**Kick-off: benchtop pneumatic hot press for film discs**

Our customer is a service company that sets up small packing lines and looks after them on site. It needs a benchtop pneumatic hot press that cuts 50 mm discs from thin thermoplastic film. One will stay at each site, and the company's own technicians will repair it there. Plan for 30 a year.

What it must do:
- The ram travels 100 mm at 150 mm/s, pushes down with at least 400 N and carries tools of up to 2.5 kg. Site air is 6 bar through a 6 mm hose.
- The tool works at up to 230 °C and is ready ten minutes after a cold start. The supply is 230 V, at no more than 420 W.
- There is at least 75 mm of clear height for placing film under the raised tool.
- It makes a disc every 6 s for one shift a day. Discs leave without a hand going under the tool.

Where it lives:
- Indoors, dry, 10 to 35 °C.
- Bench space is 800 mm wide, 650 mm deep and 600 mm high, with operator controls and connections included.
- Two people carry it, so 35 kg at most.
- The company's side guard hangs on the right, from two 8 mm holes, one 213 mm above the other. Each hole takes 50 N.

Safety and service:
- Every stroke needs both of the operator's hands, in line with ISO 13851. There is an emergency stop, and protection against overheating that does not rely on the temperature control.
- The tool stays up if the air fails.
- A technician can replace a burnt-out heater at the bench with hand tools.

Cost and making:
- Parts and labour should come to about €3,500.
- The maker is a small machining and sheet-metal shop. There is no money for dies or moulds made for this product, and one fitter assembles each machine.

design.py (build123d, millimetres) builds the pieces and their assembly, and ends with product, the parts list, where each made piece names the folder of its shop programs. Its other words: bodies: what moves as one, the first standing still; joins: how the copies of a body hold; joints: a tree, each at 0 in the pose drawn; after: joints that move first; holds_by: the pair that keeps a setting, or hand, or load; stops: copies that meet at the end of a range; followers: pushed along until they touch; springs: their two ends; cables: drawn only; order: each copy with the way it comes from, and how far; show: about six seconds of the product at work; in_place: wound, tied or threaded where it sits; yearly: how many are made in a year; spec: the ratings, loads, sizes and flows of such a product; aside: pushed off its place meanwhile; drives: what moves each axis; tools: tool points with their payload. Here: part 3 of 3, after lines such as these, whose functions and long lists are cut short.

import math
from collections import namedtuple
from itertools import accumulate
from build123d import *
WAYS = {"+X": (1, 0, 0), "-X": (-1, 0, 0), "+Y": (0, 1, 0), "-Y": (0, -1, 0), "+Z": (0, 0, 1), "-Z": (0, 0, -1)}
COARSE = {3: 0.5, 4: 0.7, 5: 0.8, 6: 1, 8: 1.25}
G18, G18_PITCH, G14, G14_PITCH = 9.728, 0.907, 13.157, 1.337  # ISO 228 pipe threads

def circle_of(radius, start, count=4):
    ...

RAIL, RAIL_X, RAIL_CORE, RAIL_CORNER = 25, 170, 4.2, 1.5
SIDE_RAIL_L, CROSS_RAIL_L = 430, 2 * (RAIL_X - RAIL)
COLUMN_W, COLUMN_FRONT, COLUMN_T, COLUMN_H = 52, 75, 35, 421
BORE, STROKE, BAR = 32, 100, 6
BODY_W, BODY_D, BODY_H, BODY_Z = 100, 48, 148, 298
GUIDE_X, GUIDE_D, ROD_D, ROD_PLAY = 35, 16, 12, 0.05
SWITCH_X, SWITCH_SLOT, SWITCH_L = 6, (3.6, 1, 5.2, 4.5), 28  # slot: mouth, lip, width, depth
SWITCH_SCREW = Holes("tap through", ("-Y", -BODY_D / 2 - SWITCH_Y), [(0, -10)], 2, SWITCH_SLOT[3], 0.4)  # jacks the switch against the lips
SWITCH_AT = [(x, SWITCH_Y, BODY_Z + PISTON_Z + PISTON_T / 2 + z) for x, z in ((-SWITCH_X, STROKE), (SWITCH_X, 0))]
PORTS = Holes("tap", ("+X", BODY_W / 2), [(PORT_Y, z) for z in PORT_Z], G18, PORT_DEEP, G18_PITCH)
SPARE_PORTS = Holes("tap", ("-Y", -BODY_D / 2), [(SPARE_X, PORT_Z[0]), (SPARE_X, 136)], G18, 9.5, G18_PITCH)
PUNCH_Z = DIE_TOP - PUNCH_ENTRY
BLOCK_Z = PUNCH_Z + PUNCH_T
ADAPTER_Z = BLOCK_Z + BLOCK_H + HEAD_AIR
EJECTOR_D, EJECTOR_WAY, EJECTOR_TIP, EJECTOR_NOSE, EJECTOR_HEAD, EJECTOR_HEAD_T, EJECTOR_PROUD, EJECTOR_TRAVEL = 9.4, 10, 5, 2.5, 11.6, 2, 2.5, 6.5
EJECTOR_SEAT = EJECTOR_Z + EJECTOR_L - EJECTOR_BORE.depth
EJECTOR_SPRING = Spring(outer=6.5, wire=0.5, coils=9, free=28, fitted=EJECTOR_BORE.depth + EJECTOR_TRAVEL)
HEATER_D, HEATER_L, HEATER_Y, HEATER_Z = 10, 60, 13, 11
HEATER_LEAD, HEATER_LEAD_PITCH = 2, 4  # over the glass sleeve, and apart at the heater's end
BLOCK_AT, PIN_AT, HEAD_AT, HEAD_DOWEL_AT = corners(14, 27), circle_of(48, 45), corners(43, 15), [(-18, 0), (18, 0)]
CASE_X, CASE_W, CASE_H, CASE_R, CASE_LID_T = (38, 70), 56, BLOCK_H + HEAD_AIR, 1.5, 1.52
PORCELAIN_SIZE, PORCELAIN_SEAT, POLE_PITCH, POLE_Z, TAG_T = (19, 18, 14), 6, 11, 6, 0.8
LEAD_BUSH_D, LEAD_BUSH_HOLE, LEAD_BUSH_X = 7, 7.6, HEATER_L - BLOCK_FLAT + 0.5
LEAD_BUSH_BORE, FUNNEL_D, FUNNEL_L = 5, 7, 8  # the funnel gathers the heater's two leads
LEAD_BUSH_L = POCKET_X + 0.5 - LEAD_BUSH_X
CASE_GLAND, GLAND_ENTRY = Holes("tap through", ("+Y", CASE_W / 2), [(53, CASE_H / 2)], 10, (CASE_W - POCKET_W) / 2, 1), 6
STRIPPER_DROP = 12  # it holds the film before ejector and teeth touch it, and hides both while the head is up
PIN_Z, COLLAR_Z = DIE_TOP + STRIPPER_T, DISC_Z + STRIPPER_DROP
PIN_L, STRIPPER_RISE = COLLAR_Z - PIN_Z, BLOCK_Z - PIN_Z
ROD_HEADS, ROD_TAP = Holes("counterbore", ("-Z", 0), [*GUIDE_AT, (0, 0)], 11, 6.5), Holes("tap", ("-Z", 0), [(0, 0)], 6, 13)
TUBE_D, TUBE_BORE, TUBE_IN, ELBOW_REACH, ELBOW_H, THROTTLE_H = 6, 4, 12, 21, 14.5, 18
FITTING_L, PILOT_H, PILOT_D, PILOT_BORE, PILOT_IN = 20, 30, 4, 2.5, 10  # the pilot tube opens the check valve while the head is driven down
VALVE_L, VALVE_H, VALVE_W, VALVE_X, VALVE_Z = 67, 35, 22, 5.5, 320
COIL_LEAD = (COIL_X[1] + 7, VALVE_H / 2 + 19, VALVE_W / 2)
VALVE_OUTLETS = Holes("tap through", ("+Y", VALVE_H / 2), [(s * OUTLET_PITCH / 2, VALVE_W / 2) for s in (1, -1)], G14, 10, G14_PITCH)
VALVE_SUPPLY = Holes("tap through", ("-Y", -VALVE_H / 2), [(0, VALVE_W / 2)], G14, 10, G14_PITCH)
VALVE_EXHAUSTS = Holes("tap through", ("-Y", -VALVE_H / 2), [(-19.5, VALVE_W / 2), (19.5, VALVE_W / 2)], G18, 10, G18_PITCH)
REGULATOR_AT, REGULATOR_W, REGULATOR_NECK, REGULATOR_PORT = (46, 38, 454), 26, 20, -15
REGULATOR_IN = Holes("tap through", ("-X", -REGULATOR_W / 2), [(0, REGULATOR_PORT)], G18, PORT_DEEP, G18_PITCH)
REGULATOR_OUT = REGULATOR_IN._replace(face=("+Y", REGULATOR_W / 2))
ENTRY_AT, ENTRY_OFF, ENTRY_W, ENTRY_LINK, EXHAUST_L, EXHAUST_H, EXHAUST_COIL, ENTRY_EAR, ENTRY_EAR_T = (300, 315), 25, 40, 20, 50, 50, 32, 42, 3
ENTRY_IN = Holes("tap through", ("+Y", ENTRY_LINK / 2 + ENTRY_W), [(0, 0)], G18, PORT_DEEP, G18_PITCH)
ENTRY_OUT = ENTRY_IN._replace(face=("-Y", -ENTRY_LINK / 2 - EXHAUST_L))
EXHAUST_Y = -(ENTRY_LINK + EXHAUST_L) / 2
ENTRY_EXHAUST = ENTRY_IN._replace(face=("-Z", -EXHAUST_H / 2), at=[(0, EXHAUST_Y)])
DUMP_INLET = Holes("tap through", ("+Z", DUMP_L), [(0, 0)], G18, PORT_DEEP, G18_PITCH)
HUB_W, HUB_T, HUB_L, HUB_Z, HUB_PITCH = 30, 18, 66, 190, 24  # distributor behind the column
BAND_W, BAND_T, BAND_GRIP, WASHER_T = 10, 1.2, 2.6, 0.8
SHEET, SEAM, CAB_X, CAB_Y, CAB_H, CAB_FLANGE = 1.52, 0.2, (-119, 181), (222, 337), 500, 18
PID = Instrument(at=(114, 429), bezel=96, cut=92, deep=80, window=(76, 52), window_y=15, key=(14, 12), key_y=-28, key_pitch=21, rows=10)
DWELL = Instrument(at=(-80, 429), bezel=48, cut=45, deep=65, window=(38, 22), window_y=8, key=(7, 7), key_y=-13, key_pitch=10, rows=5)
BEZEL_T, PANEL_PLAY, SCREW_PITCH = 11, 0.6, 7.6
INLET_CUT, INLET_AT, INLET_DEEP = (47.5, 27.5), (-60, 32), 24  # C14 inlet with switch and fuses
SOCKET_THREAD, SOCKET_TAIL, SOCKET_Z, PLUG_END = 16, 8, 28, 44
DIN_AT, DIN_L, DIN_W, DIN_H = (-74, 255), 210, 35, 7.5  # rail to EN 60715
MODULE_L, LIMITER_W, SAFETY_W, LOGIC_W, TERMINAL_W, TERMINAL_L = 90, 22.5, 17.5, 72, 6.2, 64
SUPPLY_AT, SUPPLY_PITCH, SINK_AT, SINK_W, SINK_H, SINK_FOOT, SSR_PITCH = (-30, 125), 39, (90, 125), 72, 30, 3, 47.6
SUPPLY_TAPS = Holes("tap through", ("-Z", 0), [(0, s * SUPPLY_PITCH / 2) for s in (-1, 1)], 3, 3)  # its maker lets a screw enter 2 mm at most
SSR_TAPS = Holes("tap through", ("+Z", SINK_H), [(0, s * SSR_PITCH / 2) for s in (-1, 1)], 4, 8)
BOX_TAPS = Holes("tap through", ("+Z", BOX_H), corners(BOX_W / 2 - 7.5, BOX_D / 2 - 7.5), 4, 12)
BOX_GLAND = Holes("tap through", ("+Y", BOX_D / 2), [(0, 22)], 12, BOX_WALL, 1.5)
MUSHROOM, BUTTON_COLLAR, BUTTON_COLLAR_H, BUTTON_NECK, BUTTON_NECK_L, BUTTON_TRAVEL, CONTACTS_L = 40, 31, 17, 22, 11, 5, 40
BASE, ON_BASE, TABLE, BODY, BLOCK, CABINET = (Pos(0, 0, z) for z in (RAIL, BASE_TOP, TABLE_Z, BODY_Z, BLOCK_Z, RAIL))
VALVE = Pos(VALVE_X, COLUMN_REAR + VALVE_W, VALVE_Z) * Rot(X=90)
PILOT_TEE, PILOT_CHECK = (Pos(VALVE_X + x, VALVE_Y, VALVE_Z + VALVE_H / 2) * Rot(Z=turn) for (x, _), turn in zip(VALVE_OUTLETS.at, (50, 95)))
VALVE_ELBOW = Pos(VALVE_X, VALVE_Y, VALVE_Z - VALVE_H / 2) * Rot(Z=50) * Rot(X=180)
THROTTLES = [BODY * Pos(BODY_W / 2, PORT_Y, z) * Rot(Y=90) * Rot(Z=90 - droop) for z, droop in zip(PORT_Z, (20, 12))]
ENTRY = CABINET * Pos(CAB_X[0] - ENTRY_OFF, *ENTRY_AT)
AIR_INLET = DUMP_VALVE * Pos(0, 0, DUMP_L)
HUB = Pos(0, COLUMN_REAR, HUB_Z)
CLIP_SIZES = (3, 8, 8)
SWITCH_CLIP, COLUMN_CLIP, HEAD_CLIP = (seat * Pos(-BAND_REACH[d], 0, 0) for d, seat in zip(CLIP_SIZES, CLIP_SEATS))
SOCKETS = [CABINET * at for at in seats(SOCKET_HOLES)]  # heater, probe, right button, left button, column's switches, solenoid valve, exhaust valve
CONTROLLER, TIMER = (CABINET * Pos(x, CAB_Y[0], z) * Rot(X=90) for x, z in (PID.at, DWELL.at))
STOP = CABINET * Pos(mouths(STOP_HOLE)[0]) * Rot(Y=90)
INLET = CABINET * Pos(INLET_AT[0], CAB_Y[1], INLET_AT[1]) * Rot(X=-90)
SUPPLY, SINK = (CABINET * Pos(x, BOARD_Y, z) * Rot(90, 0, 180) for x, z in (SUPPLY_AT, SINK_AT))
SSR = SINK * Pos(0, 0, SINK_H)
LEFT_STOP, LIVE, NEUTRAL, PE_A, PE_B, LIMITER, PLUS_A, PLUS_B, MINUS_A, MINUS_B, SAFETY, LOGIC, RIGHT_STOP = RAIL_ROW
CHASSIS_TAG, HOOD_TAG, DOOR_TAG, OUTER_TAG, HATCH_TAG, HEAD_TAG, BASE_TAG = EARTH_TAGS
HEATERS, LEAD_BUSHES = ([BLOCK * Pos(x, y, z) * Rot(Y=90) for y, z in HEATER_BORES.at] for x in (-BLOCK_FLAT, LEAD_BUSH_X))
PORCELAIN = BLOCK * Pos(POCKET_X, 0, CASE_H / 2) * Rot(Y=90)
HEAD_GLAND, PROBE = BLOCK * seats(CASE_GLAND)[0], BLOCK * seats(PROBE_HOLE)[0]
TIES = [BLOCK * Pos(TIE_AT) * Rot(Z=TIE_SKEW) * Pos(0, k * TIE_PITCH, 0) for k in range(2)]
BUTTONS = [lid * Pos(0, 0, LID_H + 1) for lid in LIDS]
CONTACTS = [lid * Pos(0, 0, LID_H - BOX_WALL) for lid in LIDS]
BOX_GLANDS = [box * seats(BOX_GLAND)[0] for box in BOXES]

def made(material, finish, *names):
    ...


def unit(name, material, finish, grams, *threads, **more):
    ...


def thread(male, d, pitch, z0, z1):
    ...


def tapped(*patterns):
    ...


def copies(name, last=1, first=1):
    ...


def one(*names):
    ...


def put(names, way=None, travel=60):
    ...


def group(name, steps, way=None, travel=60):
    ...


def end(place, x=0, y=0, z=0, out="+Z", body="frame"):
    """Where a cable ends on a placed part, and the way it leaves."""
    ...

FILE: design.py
def cable(d, finish, start, *way):
    """From one end to the other, through glands and clips, which set its heading, and through free points."""
    *free, (body, point, out) = way
    stops = [start, *[p if isinstance(p[0], str) else ("frame", Vector(p)) for p in free], (body, point, -out)]
    legs = [(b[1] - a[1]).normalized() for a, b in zip(stops, stops[1:])]
    heads = [stop[2] if stop[2:] else (legs[k - 1] + legs[k]).normalized() for k, stop in enumerate(stops)]
    return {"d": d, "finish": finish, "through": [[stop[0], list(stop[1]), list(head)] for stop, head in zip(stops, heads)]}


def lead(terminal, row, lane):
    """A wire's corners from its terminal to a level run of the loom."""
    _, point, out = terminal
    knee = [] if abs(out.Z) > 0.5 else [point + out * (18 + lane % 3 * 2.5)]
    last = [point, *knee][-1]
    return [point, *knee, Vector(last.X, last.Y, RAIL + row + lane % 6 * 2.5)]


def wire(d, finish, *corners):
    """Straight runs with rounded corners."""
    through = []
    for k, (a, b) in enumerate(zip(corners, corners[1:])):
        way = (b - a).normalized()
        bend = way * min(4 * d, 0.45 * (b - a).length)
        through += [["frame", list(p), list(way)] for p in (a + bend * (k > 0), b - bend * (k < len(corners) - 2))]
    return {"d": d, "finish": finish, "through": through}


def loom(riser_x, *wires):
    """Wires that lie side by side in level runs, and change level in one upright run."""
    for lane, (d, finish, start, start_row, stop, stop_row) in enumerate(wires):
        first, last = lead(start, start_row, lane), lead(stop, stop_row, lane)
        riser = [Vector(riser_x + lane // 4 * 4, 304 + lane % 4 * 4, p.Z) for p in (first[-1], last[-1])] * (start_row != stop_row)
        yield wire(d, finish, *first, *riser, *last[::-1])


def on_terminal(place, side, tier):
    """side is 1 below and -1 above."""
    return end(place, side * TERMINAL_L / 2, -12 - 10 * tier, TERMINAL_W / 2, "+X" if side > 0 else "-X")


def on_module(place, side, tier, along=SAFETY_W / 2):
    return end(place, side * MODULE_L / 2, -10 - 8 * tier, along, "+X" if side > 0 else "-X")


def on_logic(side, k):
    return on_module(LOGIC, side, 1, 8 + 11 * k)


def on_instrument(place, kind, side, row):
    return end(place, side * ((kind.cut - PANEL_PLAY) / 2 - 5), (row - (kind.rows - 1) / 2) * SCREW_PITCH, 4 - kind.deep, "-Z")


def on_controller(side, row):
    return on_instrument(CONTROLLER, PID, side, row)


def on_timer(side, row):
    return on_instrument(TIMER, DWELL, side, row)


def on_porcelain(pole, side):
    return end(PORCELAIN, pole * POLE_PITCH / 2, side * (PORCELAIN_SIZE[1] / 2 - 2), POLE_Z, "+Y" if side > 0 else "-Y", "ram")


def heater_lead(k, pole, finish):
    """Through its ceramic bush to the nearer end of its pole."""
    return cable(HEATER_LEAD, finish, end(HEATERS[k], pole * HEATER_LEAD_PITCH / 2, 0, HEATER_L, body="ram"),
                 end(LEAD_BUSHES[k], pole * LEAD_BUSH_BORE / 4, 0, LEAD_BUSH_L - 2, body="ram"), on_porcelain(pole, 2 * k - 1))


def on_supply(k):
    """Live, neutral, earth, 0 V and 24 V, from the cabinet's left."""
    return end(SUPPLY, (2 - k) * 7.62, -24, 17.5)


def on_relay(side, level):
    return end(SSR, side * 12.7, level * (SSR_PITCH + 1) / 2, 17.5)


def on_stop(x, y):
    return end(STOP, x, y, 1 - SHEET - CONTACTS_L, "-Z")


def on_inlet(k):
    return end(INLET, 14 * k, 0, -INLET_DEEP - 8, "-Z")


def on_tag(place, body="frame"):
    return end(place, 14, 0, 1.8, "+X", body)


def on_hub(k, x=0):
    return end(HUB, x, HUB_T + 16, k * HUB_PITCH, "+Y")


def in_clip(clip, d, x=0, z=0, way="+Y"):
    """Two points that lead a cable straight through a clip, so far off its middle."""
    return [end(clip, x, s * WAYS[way][1] * BAND_W / 2, d / 2 + BAND_T + z, way) for s in (-1, 1)]


def in_ties(z):
    return [end(tie, z=z, out="+Y", body="ram") for tie in TIES]


def out_of_box(k):
    return [end(CONTACTS[k], 0, 19, 3 - CONTACTS_L, "+Y"), end(BOX_GLANDS[k], z=24)]


def switch_lead(k, core):
    """One core of a reed switch: up its slot, over the cylinder, and down the column's left side."""
    (x, y, _), top, left = SWITCH_AT[k], BODY_Z + BODY_H, core - COLUMN_W / 2 - 8 + 4 * k
    in_slot = [(x + core, y, top - 6)] * k
    return cable(1.2, PALE, end(Pos(SWITCH_AT[k]), core, 0, SWITCH_L / 2), *in_slot, (x + core, y, top + 2), (x + core - 4, -8, top + 9), (left + 14, 22, top + 9),
                 (left + 6, 48, top + 4), (left, 74, 425), *in_clip(SWITCH_CLIP, 3, 1.2 * k - 0.6, -0.6 * core), (left - 6, 96, 345), (left - 8, 130, 270), (core - 18, 158 - core, HUB_Z + 6 + (0.5 - k) * HUB_PITCH), on_hub(0.5 - k, -2 * core))


def on_socket(k):
    return end(SOCKETS[k], z=-SOCKET_TAIL, out="-Z")


def on_plug(k):
    return end(SOCKETS[k], z=PLUG_END)


def in_head(*points):
    return [("ram", Vector(x, y, BLOCK_Z + z)) for x, y, z in points]


ALUMINIUM, PROFILE, CABINET_GREY = "aluminium 6061-T6", "aluminium 6063-T6", "#deded9 paint"
BROWN, BLUE, EARTH, RED, BLACK, GREY, PALE = "brown plastic", "blue plastic", "green plastic", "red plastic", "black plastic", "#6f757c plastic", "#d2cdbf plastic"
VALVE_NAME, CONTROLLER_NAME = "solenoid spool valve 5/2, spring return, G1/4, coil 24 V 3 W, plug with suppressor diode for 4 to 9 mm cable", "PID temperature controller, 1/4 DIN, four keys, 230 V 5 W, with mounting frame"
PALM_NAME, STOP_NAME = "mushroom push button 22 mm, 40 mm head, spring return, 1 NO + 1 NC", "emergency stop button 22 mm, 40 mm head, pull release, 2 NC"
CYLINDER_NAME = "compact guided air cylinder 32 x 100, double acting, slide bearings, magnetic piston, rubber bumpers, G1/8, 10 bar"
ENTRY_NAME = "air service unit G1/8 on a wall bracket: filter, and 3/2 soft-start and quick exhaust solenoid valve with position switch, vented at rest, coil 24 V 1.5 W with suppressor diode, 10 bar"
TIMER_NAME = "digital panel timer, 1/16 DIN, four keys, 0.1 to 30 s, 24 V DC 1 W, with mounting frame"
BOX_NAME = "die-cast push button enclosure 80 x 92 x 62, one hole"
BLACK_SCREWS = {"Rail screw": "M5x55", "Base screw": "M5x25", "Underside screw": "M6x25", "Die screw": "M4x12", "Column screw": "M8x30", "Gusset screw": "M6x25",
                "Spacer screw": "M6x40", "Cylinder screw": "M5x50", "Valve screw": "M4x30", "Bracket screw": "M5x12",
                "Distributor screw": "M4x25"}
STAINLESS = {"Head screw": "ISO7380 M6x35", "Block screw": "ISO4762 M6x25", "Retaining screw": "ISO7380 M5x8", "Earth screw": "ISO4762 M4x8", "Punch screw": "ISO4762 M5x12",
             "Terminal box screw": "ISO4762 M3x25", "Porcelain screw": "ISO4762 M3x12", "Head dowel": "ISO2338 5x24", "Block dowel": "ISO2338 5x20"}
STANDARD = {"Die plate screw": "ISO4762 M6x20", "Clip screw": "ISO7380 M4x10", "Clip washer": "ISO7089 M4",
            "Chassis screw": "ISO4762 M5x12", "Supply screw": "ISO4762 M3x5", "Lid screw": "ISO4762 M4x20", "Terminal lid screw": "ISO7380 M3x8", "Stripper screw": "ISO10642 M4x12",
            **dict.fromkeys(("Chute screw", "Skirt screw", "Mounting plate screw", "Heat sink screw", "Relay screw", "Frame earth screw", "Filter screw"), "ISO7380 M4x8"),
            **dict.fromkeys(("Hood screw", "Cover screw", "Hatch screw", "DIN rail screw"), "ISO7380 M4x6"),
            "Inlet screw": "ISO10642 M3x8", "Inlet clinch nut": "CLINCH M3",
            "Switch screw": "ISO4026 M2x4", "Dowel": "ISO2338 5x12", "Clinch nut": "CLINCH M4", "Standoff": "STANDOFF M4x6", "Earth stud": "STUD M4x12", "Earth nut": "ISO4032 M4"}
CONNECTORS = {"Heater": "S-coded, 2 + PE, 630 V 12 A", "Probe": "B-coded, two pairs of type J thermocouple contacts", "Button": "A-coded, 4 pins, 60 V 4 A",
              "Column": "A-coded, 8 pins, 30 V 2 A", "Coil": "T-coded, 4 pins, 60 V 12 A", "Exhaust": "L-coded, 4 pins, 60 V 12 A"}
PRESS_FORCE, LIFT_FORCE = (round(BAR / 10 * math.pi * (BORE ** 2 - rod ** 2) / 4) for rod in (0, ROD_D))  # 483 N and 415 N
CYLINDER_RAM = [*one("Piston rod", "Tool plate"), *copies("Guide rod", 2), *copies("Rod screw", 3)]
RAM = [*CYLINDER_RAM, *one("Insulating disc", "Head adapter", "Block dowel", "Heater block", "Retaining washer", "Retaining screw", "Terminal box", "Terminal lid",
                           "Porcelain terminal", "Porcelain screw", "Earth screw", "Head gland", "Thermocouple", "Punch", "Ejector spring"),
       "Earth terminal-6", *copies("Toothed washer", 12, 11), *copies("Head screw", 4), *copies("Head nut", 4), *copies("Head dowel", 2), *copies("Head spacer", 4),
       *copies("Block screw", 4), *copies("Cartridge heater", 2), *copies("Lead bush", 2), *copies("Terminal box screw", 2), *copies("Terminal lid screw", 4),
       *copies("Punch screw", 2), *copies("Stripper spring", 4), *copies("Cable tie", 2), *one("Head skirt"), *copies("Skirt screw", 3)]
ON_RAIL = [*copies("Rail terminal", 6), *copies("Earth rail terminal", 2), *one("Thermal cut-out", "Two-hand relay", "Logic relay"), *copies("Rail end stop", 2)]
STRIPPER_SET = [*one("Stripper ring"), *copies("Stripper pin", 4), *copies("Stop collar", 4), *copies("Stripper screw", 8)]
LOW, MIDDLE, HIGH = 54, 176, 320  # level runs of the cabinet's loom
LEAD_BOW = [(40, 112, 137), (36, 148, 131), (46, 176, 118), (76, 186, 95), (122, 175, 78), (165, 168, 65), (194, 182, 62), (204, 222, 57), (202, 264, 47)]
SHEATH_END = -GLAND_ENTRY - 4
COLUMN_RUN = [(-12, 132, 66), (-60, 175, 44), (-128, 215, 30), (-135, 320, 29), (-100, 400, 20)]
EARTH_CORE, BLUE_CORE, BROWN_CORE = (end(HEAD_GLAND, *p, SHEATH_END, "-Z", "ram") for p in circle_of(1.4, 90, 3))


def earth_point(k, way, fastener):
    return [put([part], way) for part in (f"Toothed washer-{2 * k - 1}", f"Earth terminal-{k}", f"Toothed washer-{2 * k}", fastener)]


def earth_stud(k, outside, inside):
    return [put([f"Earth stud-{k}"], outside), *earth_point(k, inside, f"Earth nut-{k}")]


def palm_station(k):
    back = end(BOX_GLANDS[k - 1])[2]
    return group(f"palm station {k}", [
        put([f"Palm box-{k}"]), put([f"Box gland-{k}"], tuple(back)), put([f"Gland nut-{k}"], tuple(-back), 20),
        *group(f"palm lid {k}", [put([f"Palm box lid-{k}"]), put([f"Legend plate-{k}"], "+Z"), put([f"Palm button body-{k}", f"Palm button head-{k}"], "+Z"),
                                 put([f"Palm button contacts-{k}"], "-Z")], "+Z"),
        put(copies("Lid screw", 4 * k, 4 * k - 3), "+Z")], "+Z", 100)


product = {
    "name": "Benchtop pneumatic hot press station",
    "yearly": 30,
    "pieces": {
        **made(PROFILE, "aluminium", "Side rail", "Cross rail"),
        **made(ALUMINIUM, "aluminium", "Base plate", "Post", "Die plate", "Column", "Gusset", "Spacer block"),
        **made(ALUMINIUM, "dark grey anodised aluminium", "Terminal box"),
        **made("aluminium 5052-H32", "dark grey anodised aluminium", "Terminal lid"),
        **made("aluminium 5052-H32", "aluminium", "Mounting plate"),
        **made("mild steel S235", "blackened steel", "Heater block"),
        **made("mild steel S235", "nickel", "Head adapter"),
        **made("mild steel S235", "zinc steel", "Foot plate"),
        **made("tool steel O1", "steel", "Die ring"),
        **made("tool steel O1", "nickel", "Punch"),
        **made("stainless steel 304", "stainless steel", "Chute", "Stripper ring", "Stripper pin", "Stripper spring", "Ejector spring", "Regulator bracket", "Head skirt"),
        **made("brass C360", "brass", "Stop collar"),
        **made("phenolic laminate", "#8d8b86 plastic", "Insulating disc"),  # a glass cloth grade for 180 C
        **made("PTFE", "white plastic", "Ejector"),
        **made("steel DC01", CABINET_GREY, "Cabinet chassis", "Cabinet hood", "Cabinet cover", "Cabinet hatch", "Guard tab"),
        **{name: {"bought": "ISO4762 " + size, "finish": "blackened steel"} for name, size in BLACK_SCREWS.items()},
        **{name: {"bought": size} for name, size in STANDARD.items()},
        **{name: {"bought": size, "material": "stainless steel 304", "finish": "stainless steel"} for name, size in STAINLESS.items()},
        "Head nut": {"bought": "ISO4032 M6", "finish": "blackened steel"},
        "End cap": unit("profile end cap 25 x 25, ribbed peg", "PA6", BLACK, 2),
        **{name: unit(f"hammer nut for profile 20, slot 6, M{d}, steel", "mild steel", "zinc steel", 1, thread(False, d, COARSE[d], 1.3, -3.1)) for name, d in (("Hammer nut", 5), ("Clip nut", 4))},
        **{name: unit(f"nylon P-clip {d} mm, 10 wide, M4, black", "PA6", BLACK, 0.6, flexible=True) for name, d in zip(("Switch lead clip", "Column cable clip", "Head lead clip"), CLIP_SIZES)},
        "Cable tie": unit("cable tie 2.5 x 100, heat-stabilised nylon for 105 C, 80 N", "PA6", PALE, 0.3, flexible=True),
        "Cylinder body": unit(CYLINDER_NAME, "aluminium", "aluminium", 1430, *tapped(PORTS, SPARE_PORTS)),
        "Piston rod": unit(CYLINDER_NAME, "steel C45", "chrome", 145, *tapped(ROD_TAP)),
        "Guide rod": unit(CYLINDER_NAME, "steel C45", "chrome", 245, *tapped(ROD_TAP)),
        "Tool plate": unit(CYLINDER_NAME, "mild steel", "nickel", 380),
        "Rod screw": unit(CYLINDER_NAME, "alloy steel", "blackened steel", 6, thread(True, 6, 1, 0, -16)),
        "Port plug": unit("taper screw plug DIN906 R1/8, steel, hexagon socket 5", "mild steel", "zinc steel", 3.6, thread(True, G18, G18_PITCH, 0, -8)),
        "Reed switch": unit("cylinder reed switch for T-slot, 24 V", "PA6", "grey plastic", 2, *tapped(SWITCH_SCREW)),
        "Cartridge heater": unit("cartridge heater 10 x 60, 230 V 160 W", "stainless steel 304", "stainless steel", 22),
        "Thermal cut-out": unit("clip-on safety temperature limiter to EN 14597, thermal cut-out at 245 C with manual reset, type J input, contact 230 V 3 A, 24 V DC 1.5 W",
                                "PC", "light grey plastic", 130),
        "Thermocouple": unit("screw-in duplex thermocouple, two type J pairs, M6", "stainless steel 304", "stainless steel", 5, thread(True, 6, 1, 0, -9)),
        "Head spacer": unit("steatite spacer 12 x 6.4 x 10, ground ends", "steatite ceramic", "white ceramic", 2.2),
        "Lead bush": unit(f"steatite lead-through bush for a {LEAD_BUSH_HOLE} hole, bore {LEAD_BUSH_BORE}, flared", "steatite ceramic", "white ceramic", 1.4),
        "Porcelain terminal": unit("porcelain terminal block, 2 poles, 2.5 mm2, 250 V 16 A, 350 C", "steatite ceramic", "white ceramic", 11),
        "Retaining washer": unit("large or penny washer M5, 20 x 1.2", "stainless steel 304", "stainless steel", 2.8),
        "Earth terminal": unit("bare crimp ring terminal M4, nickel plated", "copper", "nickel", 0.6),
        "Toothed washer": unit("serrated lock washer DIN 6798 A, M4", "stainless steel 304", "stainless steel", 0.2),
        "Head gland": unit("brass cable gland M10 x 1, high temperature", "brass", "nickel", 11, thread(True, CASE_GLAND.d, CASE_GLAND.pitch, 0, -GLAND_ENTRY)),
        "Speed controller": unit("one-way flow control valve G1/8, push-in 6 mm, meter-out", "brass", "nickel", 28, thread(True, G18, G18_PITCH, 0, -6)),
        "Solenoid valve": unit(VALVE_NAME, "aluminium", "aluminium", 110, *tapped(VALVE_OUTLETS, VALVE_SUPPLY, VALVE_EXHAUSTS)),
        "Valve coil": unit(VALVE_NAME, "PA6 over copper", "#45443b plastic", 80),
        "Valve plug": unit(VALVE_NAME, "PA6", "#6b6a63 plastic", 15),
        "Valve elbow": unit("push-in elbow G1/4, 6 mm tube, swivelling, 10 bar", "brass", "nickel", 21, thread(True, G14, G14_PITCH, 0, -7)),
        "Regulator elbow": unit("push-in elbow G1/8, 6 mm tube, swivelling, 10 bar", "brass", "nickel", 13, thread(True, G18, G18_PITCH, 0, -6)),
        "Silencer": unit("sintered exhaust silencer G1/8, flat", "brass", "brass", 7, thread(True, G18, G18_PITCH, 0, -6)),
        "Regulator": unit("miniature pressure regulator G1/8 with gauge and reverse flow, 0.5 to 8 bar", "aluminium", "#b9b8b0 paint", 75, *tapped(REGULATOR_IN, REGULATOR_OUT), thread(True, REGULATOR_NECK, 1, 0, 9)),
        "Regulator nut": unit("panel nut M20 x 1", "aluminium", "aluminium", 3, thread(False, REGULATOR_NECK, 1, 0, 5)),
        "Dump valve": unit("hand slide valve 3/2, G1/8", "aluminium", "aluminium", 30, thread(True, G18, G18_PITCH, 0, -6), *tapped(DUMP_INLET)),
        "Air filter": unit(ENTRY_NAME, "aluminium", "#b9b8b0 paint", 190, *tapped(ENTRY_IN)),
        "Exhaust valve": unit(ENTRY_NAME, "aluminium", "#b9b8b0 paint", 290, *tapped(ENTRY_OUT, ENTRY_EXHAUST)),
        "Straight fitting": unit("straight push-in fitting G1/8, 6 mm tube, 10 bar", "brass", "nickel", 12, thread(True, G18, G18_PITCH, 0, -6)),
        "Check valve": unit("pilot-operated check valve G1/4 with hand bleed, swivelling, push-in 6 mm, pilot 4 mm, free toward the tube, 10 bar", "brass", "nickel", 42,
                            thread(True, G14, G14_PITCH, 0, -7)),
        "Pilot tee": unit("push-in run tee G1/4, 6 mm and 4 mm tube, swivelling, 10 bar", "brass", "nickel", 28, thread(True, G14, G14_PITCH, 0, -7)),
        "Pilot tube": unit("polyurethane air hose 4 x 2.5, 57 long", "TPU", "#1c5c9c plastic", 0.5, tube=PILOT_D),
        **{name: unit(f"polyurethane air hose 6 x 4, {length} long", "TPU", "#1c5c9c plastic", length / 50, tube=TUBE_D) for name, length in (("Down tube", 315), ("Up tube", 430), ("Feed tube", 510), ("Supply tube", 330))},
        "Distributor": unit("passive junction box, 2 M8 sockets with plugs, 24 V", "PBT", "dark grey plastic", 70),
        **{f"{name} socket": unit("panel socket M12 " + kind, "brass", "nickel", 14, thread(True, SOCKET_THREAD, 1.5, 0, -SOCKET_TAIL), thread(False, 12, 1, 4, -5))
           for name, kind in CONNECTORS.items()},  # each kind has its own key; all are drawn alike
        **{f"{name} plug": unit("moulded cable plug M12 " + kind, "PA6", "light grey plastic", 14, thread(True, 12, 1, 4, -4)) for name, kind in CONNECTORS.items()},
        "Power supply": unit("caged switching power supply, 230 V to 24 V, 15 W", "aluminium", "aluminium", 130, *tapped(SUPPLY_TAPS)),
        "Solid state relay": unit("zero-crossing solid state relay, 230 V 10 A, DC input", "potted plastic on aluminium", "white plastic", 103),
        "Heat sink": unit("finned heat sink for a panel relay, 3 K/W", "aluminium", "black anodised aluminium", 135, *tapped(SSR_TAPS)),
        "Socket nut": unit("flat lock nut for a panel socket, M16 x 1.5", "brass", "nickel", 3, thread(False, SOCKET_THREAD, 1.5, 0, 3)),
        "DIN rail": unit(f"DIN rail 35 x 7.5, {DIN_L} long", "steel", "zinc steel", 77),
        "Rail end stop": unit("clip-on end stop for 35 mm rail", "PA6", "grey plastic", 5),
        "Rail terminal": unit("clip-on rail terminal block, 4 conductors, 2.5 mm2, 24 A", "PA6", "grey plastic", 13),
        "Earth rail terminal": unit("clip-on earth terminal block, bonded to the rail, 4 conductors, 2.5 mm2", "PA6", "green plastic", 18),
        "Two-hand relay": unit("clip-on two-hand safety relay, 2 NO, 24 V DC 2 W, 0.5 s", "PC", "yellow plastic", 110),
        "Logic relay": unit("clip-on programmable logic relay, 8 inputs, 4 relay outputs, 24 V DC 2 W", "PC", "light grey plastic", 190),
        "Dwell timer": unit(TIMER_NAME, "ABS", "#262726 plastic", 100),
        "Timer clamp": unit(TIMER_NAME, "ABS", "grey plastic", 4),
        "Mains inlet": unit("screw-on mains inlet C14 with two-pole rocker switch and two slow 3.15 A fuses, 250 V", "PA6", BLACK, 28),
        "Controller": unit(CONTROLLER_NAME, "ABS", "#262726 plastic", 295),
        "Controller keypad": unit(CONTROLLER_NAME, "PET", "#8e8e8c plastic", 1),
        "Controller display": unit(CONTROLLER_NAME, "acrylic", "#3a3c3b plastic", 4),
        "Controller clamp": unit(CONTROLLER_NAME, "ABS", "grey plastic", 8),
        "Stop plate": unit("legend plate for 22 mm stop button", "ABS", "yellow plastic", 2),
        "Stop button body": unit(STOP_NAME, "zinc", "chrome", 45, thread(True, BUTTON_NECK, 1.5, 0, -BUTTON_NECK_L)),
        "Stop button head": unit(STOP_NAME, "PA6", RED, 20),
        "Stop button contacts": unit(STOP_NAME, "PA6", "dark grey plastic", 30, thread(False, BUTTON_NECK, 1.5, 0, -10)),
        "Palm box": unit(BOX_NAME, "aluminium", "#9a9a96 paint", 190, *tapped(BOX_TAPS, BOX_GLAND)),
        "Palm box lid": unit(BOX_NAME, "aluminium", "#9a9a96 paint", 95),
        "Box gland": {"bought": "GLAND M12"},
        "Gland nut": unit("flat lock nut for a cable gland, M12 x 1.5", "brass", "nickel", 2, thread(False, BOX_GLAND.d, BOX_GLAND.pitch, 0, 3)),
        "Legend plate": unit("legend plate for 22 mm push button", "aluminium", "aluminium", 5),
        "Palm button body": unit(PALM_NAME, "zinc", "chrome", 45, thread(True, BUTTON_NECK, 1.5, 0, -BUTTON_NECK_L)),
        "Palm button head": unit(PALM_NAME, "PA6", BLACK, 20),
        "Palm button contacts": unit(PALM_NAME, "PA6", "dark grey plastic", 30, thread(False, BUTTON_NECK, 1.5, 0, -10)),
    },
    "bodies": {
        "frame": one("Base plate"),
        "ram": RAM,
        "stripper": STRIPPER_SET,
        "ejector": one("Ejector"),
        "right button": ["Palm button head-1"],
        "left button": ["Palm button head-2"],
        "stop button": one("Stop button head"),
    },
    "joins": [
        # The screws and nuts of head and stripper also take a thread locker for 300 C, and the two plugs a thread sealant; only their threads are listed
        # Dowels are sold oversize for their seats, and drawn at the seat's size
        *[[cap, f"Side rail-{k}", "press"] for cap, k in zip(copies("End cap", 5), (2, 1, 1, 2, 2))],
        *[[pin, "Column-1", "press"] for pin in copies("Dowel", 2)],
        *[[pin, "Spacer block-1", "press"] for pin in copies("Dowel", 4, 3)],
        *[[pin, "Cylinder body-1", "press"] for pin in copies("Dowel", 6, 5)],  # m6 in the cylinder's own H7 holes; the spacer block shuts them in
        *[[pin, "Head adapter-1", "press"] for pin in copies("Head dowel", 2)], ["Block dowel-1", "Heater block-1", "press"],
        # Each tube is held by the toothed collet of its fitting
        ["Down tube-1", "Speed controller-2", "press"], ["Down tube-1", "Pilot tee-1", "press"],
        ["Up tube-1", "Speed controller-1", "press"], ["Up tube-1", "Check valve-1", "press"],
        ["Feed tube-1", "Regulator elbow-1", "press"], ["Feed tube-1", "Valve elbow-1", "press"],
        ["Supply tube-1", "Straight fitting-1", "press"], ["Supply tube-1", "Straight fitting-2", "press"],
        ["Pilot tube-1", "Pilot tee-1", "press"], ["Pilot tube-1", "Check valve-1", "press"],
        *[[tab, "Cabinet cover-1", "weld"] for tab in copies("Guard tab", 2)],  # four spot welds each
        *[[part, "Cabinet hood-1", "press"] for part in copies("Clinch nut", 14, 9) + copies("Clinch nut", 24, 23) + ["Earth stud-2"]],
        *[[part, "Cabinet chassis-1", "press"] for part in copies("Clinch nut", 8) + copies("Clinch nut", 22, 19) + copies("Standoff", 4) + ["Earth stud-1", "Earth stud-4"]],
        *[[nut, "Mounting plate-1", "press"] for nut in copies("Clinch nut", 18, 15)],
        *[[part, "DIN rail-1", "snap"] for part in ON_RAIL], ["Controller clamp-1", "Controller-1", "snap"], ["Timer clamp-1", "Dwell timer-1", "snap"],
        *[[nut, "Cabinet chassis-1", "press"] for nut in copies("Inlet clinch nut", 2)], ["Earth stud-3", "Cabinet cover-1", "press"], ["Earth stud-5", "Cabinet hatch-1", "press"],
    ],
    "joints": [
        {"name": "ram", "type": "slide", "on": "frame", "moves": "ram", "at": [0, 0, BODY_Z], "axis": [0, 0, 1], "range": [0, STROKE]},
        {"name": "stripper", "type": "slide", "on": "ram", "moves": "stripper", "at": [0, 0, ADAPTER_Z], "axis": [0, 0, 1], "range": [-STRIPPER_DROP, STRIPPER_RISE], "after": {"ram": STROKE / 2}},
        {"name": "ejector", "type": "slide", "on": "ram", "moves": "ejector", "at": [0, 0, BLOCK_Z], "axis": [0, 0, 1], "range": [0, EJECTOR_TRAVEL]},
        *[{"name": name, "type": "slide", "on": "frame", "moves": name, "at": list(place.position), "axis": list(end(place, out="-Z")[2]), "range": [0, BUTTON_TRAVEL], "holds_by": pair}
          for name, place, pair in (("right button", BUTTONS[0], ["Palm button head-1", "Palm button body-1"]), ("left button", BUTTONS[1], ["Palm button head-2", "Palm button body-2"]),
                                    ("stop button", STOP, one("Stop button head", "Stop button body")))],
    ],
    "stops": [*[{"joint": "ram", "at": at, "between": one("Piston rod", "Cylinder body")} for at in (0, STROKE)],
              {"joint": "ejector", "at": 0, "between": one("Ejector", "Punch")}, {"joint": "ejector", "at": EJECTOR_TRAVEL, "between": one("Ejector", "Heater block")},
              {"joint": "stripper", "at": -STRIPPER_DROP, "between": one("Stop collar", "Head adapter")},
              {"joint": "stripper", "at": STRIPPER_RISE, "between": one("Stripper ring", "Heater block")}],  # in work the ram stops first
    "followers": [{"joint": "stripper", "between": one("Stripper ring", "Die ring"), "toward": -1}],
    "springs": [*[{"copy": name, "from": ["stripper", [*p, PIN_Z]], "to": ["ram", [*p, ADAPTER_Z]]} for name, p in zip(copies("Stripper spring", 4), PIN_AT)],
                {"copy": "Ejector spring-1", "from": ["ejector", [0, 0, EJECTOR_SEAT]], "to": ["ram", [0, 0, EJECTOR_SEAT + EJECTOR_SPRING.fitted]]}],
    "drives": [{"joint": "ram", "by": one("Cylinder body", "Piston rod"), "rated": LIFT_FORCE, "peak": PRESS_FORCE, "speed": 150, "brake": False}],  # up and down, both lasting
    "tools": [{"on": "Punch-1", "at": [0, 0, PUNCH_Z], "payload_kg": 2.5}],

    # Supply rails
    #   230 V AC, 1.6 A, from the switched and fused inlet: 24 V supply, controller, and 2 x 160 W heaters (stop button, cut-out, solid state relay, heater lead, porcelain terminal)
    #   24 V DC, 0.63 A, from the supply through the stop button, 11 W in all: two-hand relay, logic relay, cut-out, dwell timer, solenoid valve, exhaust valve; 0 V is earthed
    #   12 V DC, 30 mA, from the controller: input of the solid state relay
    #   earth, from the inlet to the earth rail terminals, which bond rail and mounting plate: one wire each to chassis, hood, cover, hatch, supply and head
    #     in the head, bare faces and their screws bond terminal box, adapter and heater block
    #   air, 6 bar: dump valve, filter, exhaust valve, regulator, solenoid valve, speed controllers; the check valve in the lifting line holds the head up without air
    # Inputs
    #   palm buttons: two-hand relay; thermocouple: one pair to the controller, one to the cut-out, which stays open until it is reset by hand
    #   logic relay: two-hand contact, both reed switches, the timer's contact, the controller's "tool is hot", the exhaust valve's position switch
    # Outputs
    #   solenoid valve, by a cable of its own: the two-hand relay switches both poles, in series with the logic relay's Q1; with the coil off the head rises
    #   Q1 closes on a fresh press with the head up and the tool hot; the lower reed switch starts the timer (Q2), whose end latches Q1 open
    #     until both buttons are let go and the upper reed switch is made: one stroke a press
    #   exhaust valve, Q3: it vents the press when the stop button is hit, or the head leaves the top unbidden, or is not on its way up 0.3 s and back 1.5 s after Q1 opens;
    #     the first press after that only lets the air in, through the soft start
    "cables": [
        # A cable of several cores is one line; terminals A and B are bridged; the mains cord, air hose and drain hose are the user's
        # They and the wires in the head are nickel-plated copper in PTFE and glass braid, for 260 C; the finish gives only the colour
        cable(5.5, PALE, end(HEAD_GLAND, z=SHEATH_END, body="ram"), end(HEAD_GLAND, z=21, body="ram"), *in_ties(1.25), *LEAD_BOW, *in_clip(HEAD_CLIP, 8, -1.25),
              (201, 365, 34), (182, 408, 48), on_plug(0)),
        cable(2.5, PALE, end(PROBE, z=16, body="ram"), *[end(BLOCK, *p, "+X", "ram") for p in ((12, 66, 10), (36, 66, 7))], *in_ties(-2.75),
              *[(x, y, z - 4.5) for x, y, z in LEAD_BOW], *in_clip(HEAD_CLIP, 8, 2.75), (202, 368, 29), (168, 420, 42), on_plug(1)),
        cable(6.5, GREY, *out_of_box(0), (305, 82, 16), (352, 94, 8), (404, 122, 3.5), (390, 182, 3.5), (347, 229, 3.5),
              (300, 308, 3.5), (259, 388, 14), (190, 445, 22), (118, 440, 42), on_plug(2)),
        cable(6.5, GREY, *out_of_box(1), (-250, 140, 3.5), (-228, 300, 3.5), (-170, 410, 3.5), (-40, 450, 10), (36, 436, 40), on_plug(3)),
        cable(4, GREY, end(HUB, 0, HUB_T / 2, -HUB_L / 2, "-Z"), *in_clip(COLUMN_CLIP, 8, -2, way="-Y"), *COLUMN_RUN, (0, 430, 36), on_plug(4)),
        cable(4, "#3c3c40 plastic", end(VALVE, *COIL_LEAD, "+X"), (101, 121, 342), (87, 124, 304), (53, 128, 274), (14, 130, 248), (-16, 122, 232), (-22, 117, 200), (-21, 116, 158),
              (-6, 115, 130), *in_clip(COLUMN_CLIP, 8, 2, way="-Y"), *[(x - 5, y, z) for x, y, z in COLUMN_RUN[:-1]], (-104, 394, 26), (-22, 416, 44), on_plug(5)),
        cable(4, GREY, end(ENTRY, -VALVE_W / 2, EXHAUST_Y, EXHAUST_H / 2 + 20, "-X"), (-180, 272, 360), (-180, 300, 240), (-150, 360, 110), (-90, 400, 66), (-42, 404, 56), on_plug(6)),
        *[switch_lead(k, core) for k in range(2) for core in (-1, 1)],
        # in the head
        *[cable(1.6, finish, core, on_porcelain(pole, 1)) for pole, core, finish in ((-1, BROWN_CORE, BROWN), (1, BLUE_CORE, BLUE))],
        *[heater_lead(k, pole, finish) for k in range(2) for pole, finish in ((-1, BROWN), (1, BLUE))],
        cable(1.6, EARTH, EARTH_CORE, *in_head((60, 10, CASE_H / 2)), on_tag(HEAD_TAG, "ram")),
        # earth bonds of frame, cover and hatch; the last two are long enough to lay them aside
        cable(2.5, EARTH, on_tag(OUTER_TAG), (-124, 345, 80), (-134, 328, 66), (-130, 285, 38), (-125, 214, 36), (-88, 162, 46), on_tag(BASE_TAG)),
        cable(2, EARTH, on_terminal(PE_B, 1, 1), (-34, 270, 200), (-60, 250, 110), (-30, 246, 50), (8, 240, 44), (4, 230, 58), (-55, 229, 66), on_tag(DOOR_TAG)),
        cable(2, EARTH, on_terminal(PE_B, -1, 1), (-24, 290, 370), (-10, 250, 420), (-10, 262, 480), (-14, 310, 478), (-4, 330, 457), on_tag(HATCH_TAG)),
        # mains in the cabinet, up its left side
        *loom(CAB_X[0] + 14,
              (2, BROWN, on_inlet(-1), LOW, on_terminal(LIVE, 1, 0), MIDDLE),
              (2, BLUE, on_inlet(1), LOW, on_terminal(NEUTRAL, 1, 0), MIDDLE),
              (2, EARTH, on_inlet(0), LOW, on_terminal(PE_A, 1, 0), MIDDLE),
              (2, EARTH, on_tag(CHASSIS_TAG), LOW, on_terminal(PE_A, 1, 1), MIDDLE),
              (2, EARTH, on_tag(HOOD_TAG), HIGH, on_terminal(PE_A, -1, 1), HIGH),
              (2, EARTH, on_terminal(PE_B, 1, 0), MIDDLE, on_supply(2), MIDDLE),
              (2, BROWN, on_terminal(LIVE, 1, 1), MIDDLE, on_supply(0), MIDDLE),
              (2, BLUE, on_terminal(NEUTRAL, 1, 1), MIDDLE, on_supply(1), MIDDLE),
              (2, BROWN, on_terminal(LIVE, -1, 0), HIGH, on_controller(-1, 0), HIGH),
              (2, BLUE, on_terminal(NEUTRAL, -1, 0), HIGH, on_controller(-1, 1), HIGH),
              (2, BROWN, on_terminal(LIVE, -1, 1), HIGH, on_stop(-5, -13), HIGH),
              (2, BROWN, on_stop(5, -13), MIDDLE, on_module(LIMITER, 1, 3, 5), MIDDLE),
              (2, BROWN, on_module(LIMITER, 1, 2, 5), MIDDLE, on_relay(-1, -1), MIDDLE),
              (2, BROWN, on_relay(1, -1), LOW, on_socket(0), LOW),
              (2, BLUE, on_terminal(NEUTRAL, -1, 1), HIGH, on_socket(0), LOW),
              (2, EARTH, on_terminal(PE_A, -1, 0), HIGH, on_socket(0), LOW)),
        # 24 V and signals, up its right side
        *loom(CAB_X[1] - 38,
              (1.6, RED, on_supply(4), MIDDLE, on_stop(5, 13), MIDDLE),
              (1.6, RED, on_stop(-5, 13), HIGH, on_terminal(PLUS_A, -1, 1), HIGH),
              (1.6, RED, on_terminal(PLUS_A, 1, 0), MIDDLE, on_module(LIMITER, 1, 0, 17), MIDDLE),
              (1.6, RED, on_terminal(PLUS_A, -1, 0), HIGH, on_timer(-1, 0), HIGH),
              (1.6, RED, on_terminal(PLUS_B, -1, 1), HIGH, on_module(SAFETY, -1, 3), HIGH),
              (1.6, RED, on_terminal(PLUS_B, -1, 0), HIGH, on_logic(-1, 0), HIGH),
              (1.6, BLACK, on_supply(3), MIDDLE, on_terminal(MINUS_A, 1, 0), MIDDLE),
              (1.6, BLACK, on_terminal(MINUS_A, 1, 1), MIDDLE, on_module(LIMITER, 1, 1, 17), MIDDLE),
              (1.6, BLACK, on_terminal(MINUS_A, -1, 1), HIGH, on_timer(-1, 1), HIGH),
              (1.6, BLACK, on_terminal(MINUS_B, 1, 1), MIDDLE, on_module(SAFETY, 1, 3), MIDDLE),
              (1.6, BLACK, on_terminal(MINUS_B, -1, 0), HIGH, on_logic(-1, 1), HIGH),
              (2, EARTH, on_terminal(MINUS_A, -1, 0), HIGH, on_terminal(PE_B, -1, 0), HIGH),
              (1.6, RED, on_controller(1, 3), HIGH, on_relay(1, 1), MIDDLE),
              (1.6, BLACK, on_controller(1, 4), HIGH, on_relay(-1, 1), MIDDLE),
              (2.5, PALE, on_socket(1), LOW, on_controller(1, 0), HIGH),
              (2.5, PALE, on_socket(1), LOW, on_module(LIMITER, -1, 2, 17), HIGH),
              (3, GREY, on_module(SAFETY, -1, 2), HIGH, on_logic(-1, 2), HIGH),
              (3, GREY, on_timer(1, 2), HIGH, on_logic(-1, 3), HIGH),
              (3, GREY, on_controller(1, 7), HIGH, on_logic(-1, 4), HIGH),
              (3, GREY, on_socket(4), LOW, on_logic(-1, 5), HIGH),
              (3.5, GREY, on_socket(2), LOW, on_module(SAFETY, 1, 0), MIDDLE),
              (3.5, GREY, on_socket(3), LOW, on_module(SAFETY, 1, 1), MIDDLE),
              (1.6, RED, on_socket(5), LOW, on_logic(1, 0), MIDDLE),
              (1.6, BLACK, on_socket(5), LOW, on_module(SAFETY, 1, 2), MIDDLE),
              (3, GREY, on_socket(6), LOW, on_logic(1, 3), MIDDLE)),
    ],
    "order": [
        put(copies("Cross rail", 3)), put(copies("Hammer nut", 8, 7), "+X", CROSS_RAIL_L), put(["Side rail-1"], "-X"), put(["Side rail-2"], "+X"),
        put(copies("Hammer nut", 6) + one("Clip nut"), "+Y", SIDE_RAIL_L), put(copies("Rail screw", 3), "-X", 80), put(copies("Rail screw", 6, 4), "+X", 80),
        put(one("End cap"), "-Y"), *[put([cap], "+Y") for cap in copies("End cap", 5, 2)],
        *group("chassis", [
            put(one("Cabinet chassis")), put(copies("Clinch nut", 4), "+X", 20), put(copies("Clinch nut", 8, 5), "-X", 20), put(copies("Standoff", 4), "+Y"),
            put(copies("Clinch nut", 22, 19) + copies("Inlet clinch nut", 2), "-Y", 20), *earth_stud(1, "-Z", "+Z"), *earth_stud(4, "-Y", "+Y")], "+Z"),
        put(copies("Foot plate", 4), "+Z"), put(copies("Chassis screw", 4), "+Z"),
        put(one("Mains inlet", "Heater socket", "Probe socket", "Column socket", "Coil socket", "Exhaust socket") + copies("Button socket", 2), "+Y"), put(copies("Inlet screw", 2), "+Y"),
        put(copies("Socket nut", 7), "-Y"),
        *group("mounting plate", [
            put(one("Mounting plate")), put(copies("Clinch nut", 18, 15), "+Y"), put(one("Power supply", "Heat sink", "DIN rail"), "-Y"), put(copies("Supply screw", 2), "+Y"),
            put(one("Solid state relay"), "-Y"), put(copies("Heat sink screw", 2) + copies("Relay screw", 2) + copies("DIN rail screw", 2), "-Y"),
            *[put([part], "-Y") for part in ON_RAIL]], "-Y", 140),
        put(copies("Mounting plate screw", 4), "-Y", 140),
        *group("hood", [
            put(one("Cabinet hood")), put(copies("Clinch nut", 14, 9), "+Y", 20), put(copies("Clinch nut", 24, 23), "+X", 20), *earth_stud(2, "-X", "+X"),
            put(one("Dwell timer"), "-Y", 100), put(one("Timer clamp"), "+Y", 140),
            put(one("Controller", "Controller keypad", "Controller display"), "-Y", 100), put(one("Controller clamp"), "+Y", 140),
            put(one("Stop plate"), "+X"), put(one("Stop button body", "Stop button head"), "+X"), put(one("Stop button contacts"), "-X", 30)], "-Y", 140),
        put(copies("Hood screw", 4), "-X"), put(copies("Hood screw", 8, 5), "+X"),
        *group("cover", [put(one("Cabinet cover")), put(copies("Guard tab", 2), "-Y"), *earth_stud(3, "-Y", "+Y")], "-Y"),
        put(copies("Cover screw", 6), "-Y"),
        *group("hatch", [put(one("Cabinet hatch")), *earth_stud(5, "+Y", "-Y")], "+Y"), put(copies("Hatch screw", 4), "+Y"),  # once controller and timer are wired
        *group("base", [
            put(one("Base plate")), *group("column", [put(one("Column")), put(copies("Dowel", 2), "-Z")], "+Z"),
            put(copies("Column screw", 2), "-Z"), put(copies("Gusset", 2) + copies("Post", 4), "+Z"),
            put(copies("Gusset screw", 2), "-X"), put(copies("Gusset screw", 4, 3), "+X"), put(copies("Underside screw", 8), "-Z")], "+Z"),
        put(copies("Base screw", 4), "+Z"), *earth_point(7, "+Z", "Frame earth screw-1"),
        *group("spacer", [put(one("Spacer block")), put(copies("Dowel", 4, 3), "+Y")], "-Y"),
        put(copies("Spacer screw", 4), "+Y"),
        {"group": "cylinder", "steps": [
            put(one("Cylinder body") + CYLINDER_RAM), put(copies("Dowel", 6, 5), "+Y"),
            put(copies("Port plug", 2), "-Y"), put(copies("Reed switch", 2), "+Z", 150), put(copies("Switch screw", 2), "-Y"),
            *group("adapter", [put(one("Head adapter")), put(copies("Head dowel", 2), "+Z"), put(one("Insulating disc"), "+Z")], "-Z"),
            put(copies("Head nut", 4), "+Z", 20), put(copies("Head screw", 4), "-Z"),
            *group("block", [put(one("Heater block")), put(one("Block dowel") + copies("Head spacer", 4), "+Z"), put(one("Thermocouple"), "+Y")], "-Z"),
            put(copies("Block screw", 4), "-Z"), put(copies("Lead bush", 2), "+X"),
            *group("terminal box", [put(one("Terminal box")), put(one("Head gland"), "+Y"), put(one("Porcelain terminal"), "+X"), put(one("Porcelain screw"), "+X"),
                                    *earth_point(6, "+X", "Earth screw-1")], "+X"),
            put(copies("Terminal box screw", 2), "-Z"), put(copies("Cartridge heater", 2), "-X", 80), put(one("Retaining washer"), "-X"), put(one("Retaining screw"), "-X"),
            put(one("Terminal lid"), "+X"), put(copies("Terminal lid screw", 4), "+X"),
            *group("punch", [put(one("Punch")), put(one("Ejector"), "+Z"), put(one("Ejector spring"), "+Z")], "-Z"), put(copies("Punch screw", 2), "-Z"),
            *group("stripper", [put(one("Stripper ring")), put(copies("Stripper pin", 4), "+Z"), put(copies("Stripper screw", 4), "-Z"), put(copies("Stripper spring", 4), "+Z")], "-Z"),
            put(copies("Stop collar", 4), "+Z"), put(copies("Stripper screw", 8, 5), "+Z"),
            put(one("Head skirt"), "+Z"), put(copies("Skirt screw", 3), "+Z"), put(copies("Speed controller", 2), "+X")]},
        {"put": ["@cylinder"], "from": [0, -1, 0], "travel": 200},
        put(copies("Cylinder screw", 4), "-Y"),
        {"group": "die table", "steps": [put(one("Die plate")), put(one("Chute"), "-Z"), put(copies("Chute screw", 2), "-Z"), put(one("Die ring"), "+Z"), put(copies("Die screw", 4), "+Z")]},
        {"put": ["@die table"], "path": [[0, 0, 50], [0, -200, 0]], "aside": {name: [0, 0, STROKE] for name in RAM + STRIPPER_SET + one("Ejector")}},  # with the ram pushed up by hand
        put(copies("Die plate screw", 4), "+Z"),
        *group("valve", [put(one("Solenoid valve", "Valve coil", "Valve plug")), put(one("Pilot tee", "Check valve"), "+Z"), put(one("Valve elbow"), "-Z"), put(copies("Silencer", 2), "-Z")], "+Y"),
        put(one("Distributor"), "+Y"), put(copies("Valve screw", 2) + copies("Distributor screw", 2), "+Y"),
        put(one("Regulator bracket"), "+X"), put(copies("Bracket screw", 2), "+X"),
        *group("regulator", [put(one("Regulator")), put(one("Regulator elbow"), "+Y"), put(["Straight fitting-2"], "-X")], "-Z", 40),
        put(one("Regulator nut"), "+Z"),
        *group("air entry", [put(one("Air filter", "Exhaust valve")), put(["Straight fitting-1"], "-Y"), put(["Silencer-3"], "-Z"), put(one("Dump valve"), "+Y"),
                             put(["Straight fitting-3"], "+Y")], "-X"),
        put(copies("Filter screw", 2), "-X"),
        *[{"put": [tube], "in_place": "threaded"} for tube in one("Pilot tube", "Down tube", "Up tube", "Feed tube", "Supply tube")],
        *palm_station(1), *palm_station(2),
        put(one("Heater plug", "Probe plug", "Column plug", "Coil plug", "Exhaust plug") + copies("Button plug", 2), "+Y"),
        *[put([part], way, 30) for k, clip, way in ((1, "Switch lead clip-1", "-X"), (2, "Column cable clip-1", "+Y"), (3, "Head lead clip-1", "+X"))
          for part in (clip, f"Clip washer-{k}", f"Clip screw-{k}")],
        {"put": copies("Cable tie", 2), "in_place": "tied"},
    ],
    "show": [
        {"move": {"ram": STROKE}, "seconds": 1},  # the air is turned on
        {"move": {"right button": BUTTON_TRAVEL, "left button": BUTTON_TRAVEL}, "seconds": 0.6},
        {"move": {"ram": 0}, "seconds": 1},
        {"move": {"ram": 0}, "seconds": 1},  # dwell
        {"move": {"ram": STROKE, "right button": 0, "left button": 0}, "seconds": 1},
        {"move": {"right button": BUTTON_TRAVEL, "left button": BUTTON_TRAVEL}, "seconds": 0.6},
        {"move": {"ram": 0}, "seconds": 1},
    ],
    "spec": {
        "grams": 28000,
        "volts": 230, "watts": 371, "hot": {"Cartridge heater-1": 230, "Cartridge heater-2": 230},
        "work": [{"drive": "ram", "by": "fluid", "out": "ram", "travel": STROKE, "newtons": 400, "rated": PRESS_FORCE}],
        "loads": [{"in": "Cylinder body-1", "bar": 10}, {"on": "Die ring-1", "newtons": PRESS_FORCE, "way": [0, 0, -1]}],
        "flows": [{"of": "air", "bar": BAR, "in": list(start[1]), "out": list(stop[1]), "bore": 2} for start, stop in (
            (end(AIR_INLET, z=FITTING_L - 2), end(VALVE_ELBOW, z=-5)),  # supply to the valve
            (end(PILOT_TEE, z=-5), end(THROTTLES[1], z=-4)),  # to the upper port
            (end(PILOT_CHECK, z=-5), end(THROTTLES[0], z=-4)))],  # to the lower port
        "mates": [["Cylinder body-1", "G1/8"]],
    },
}
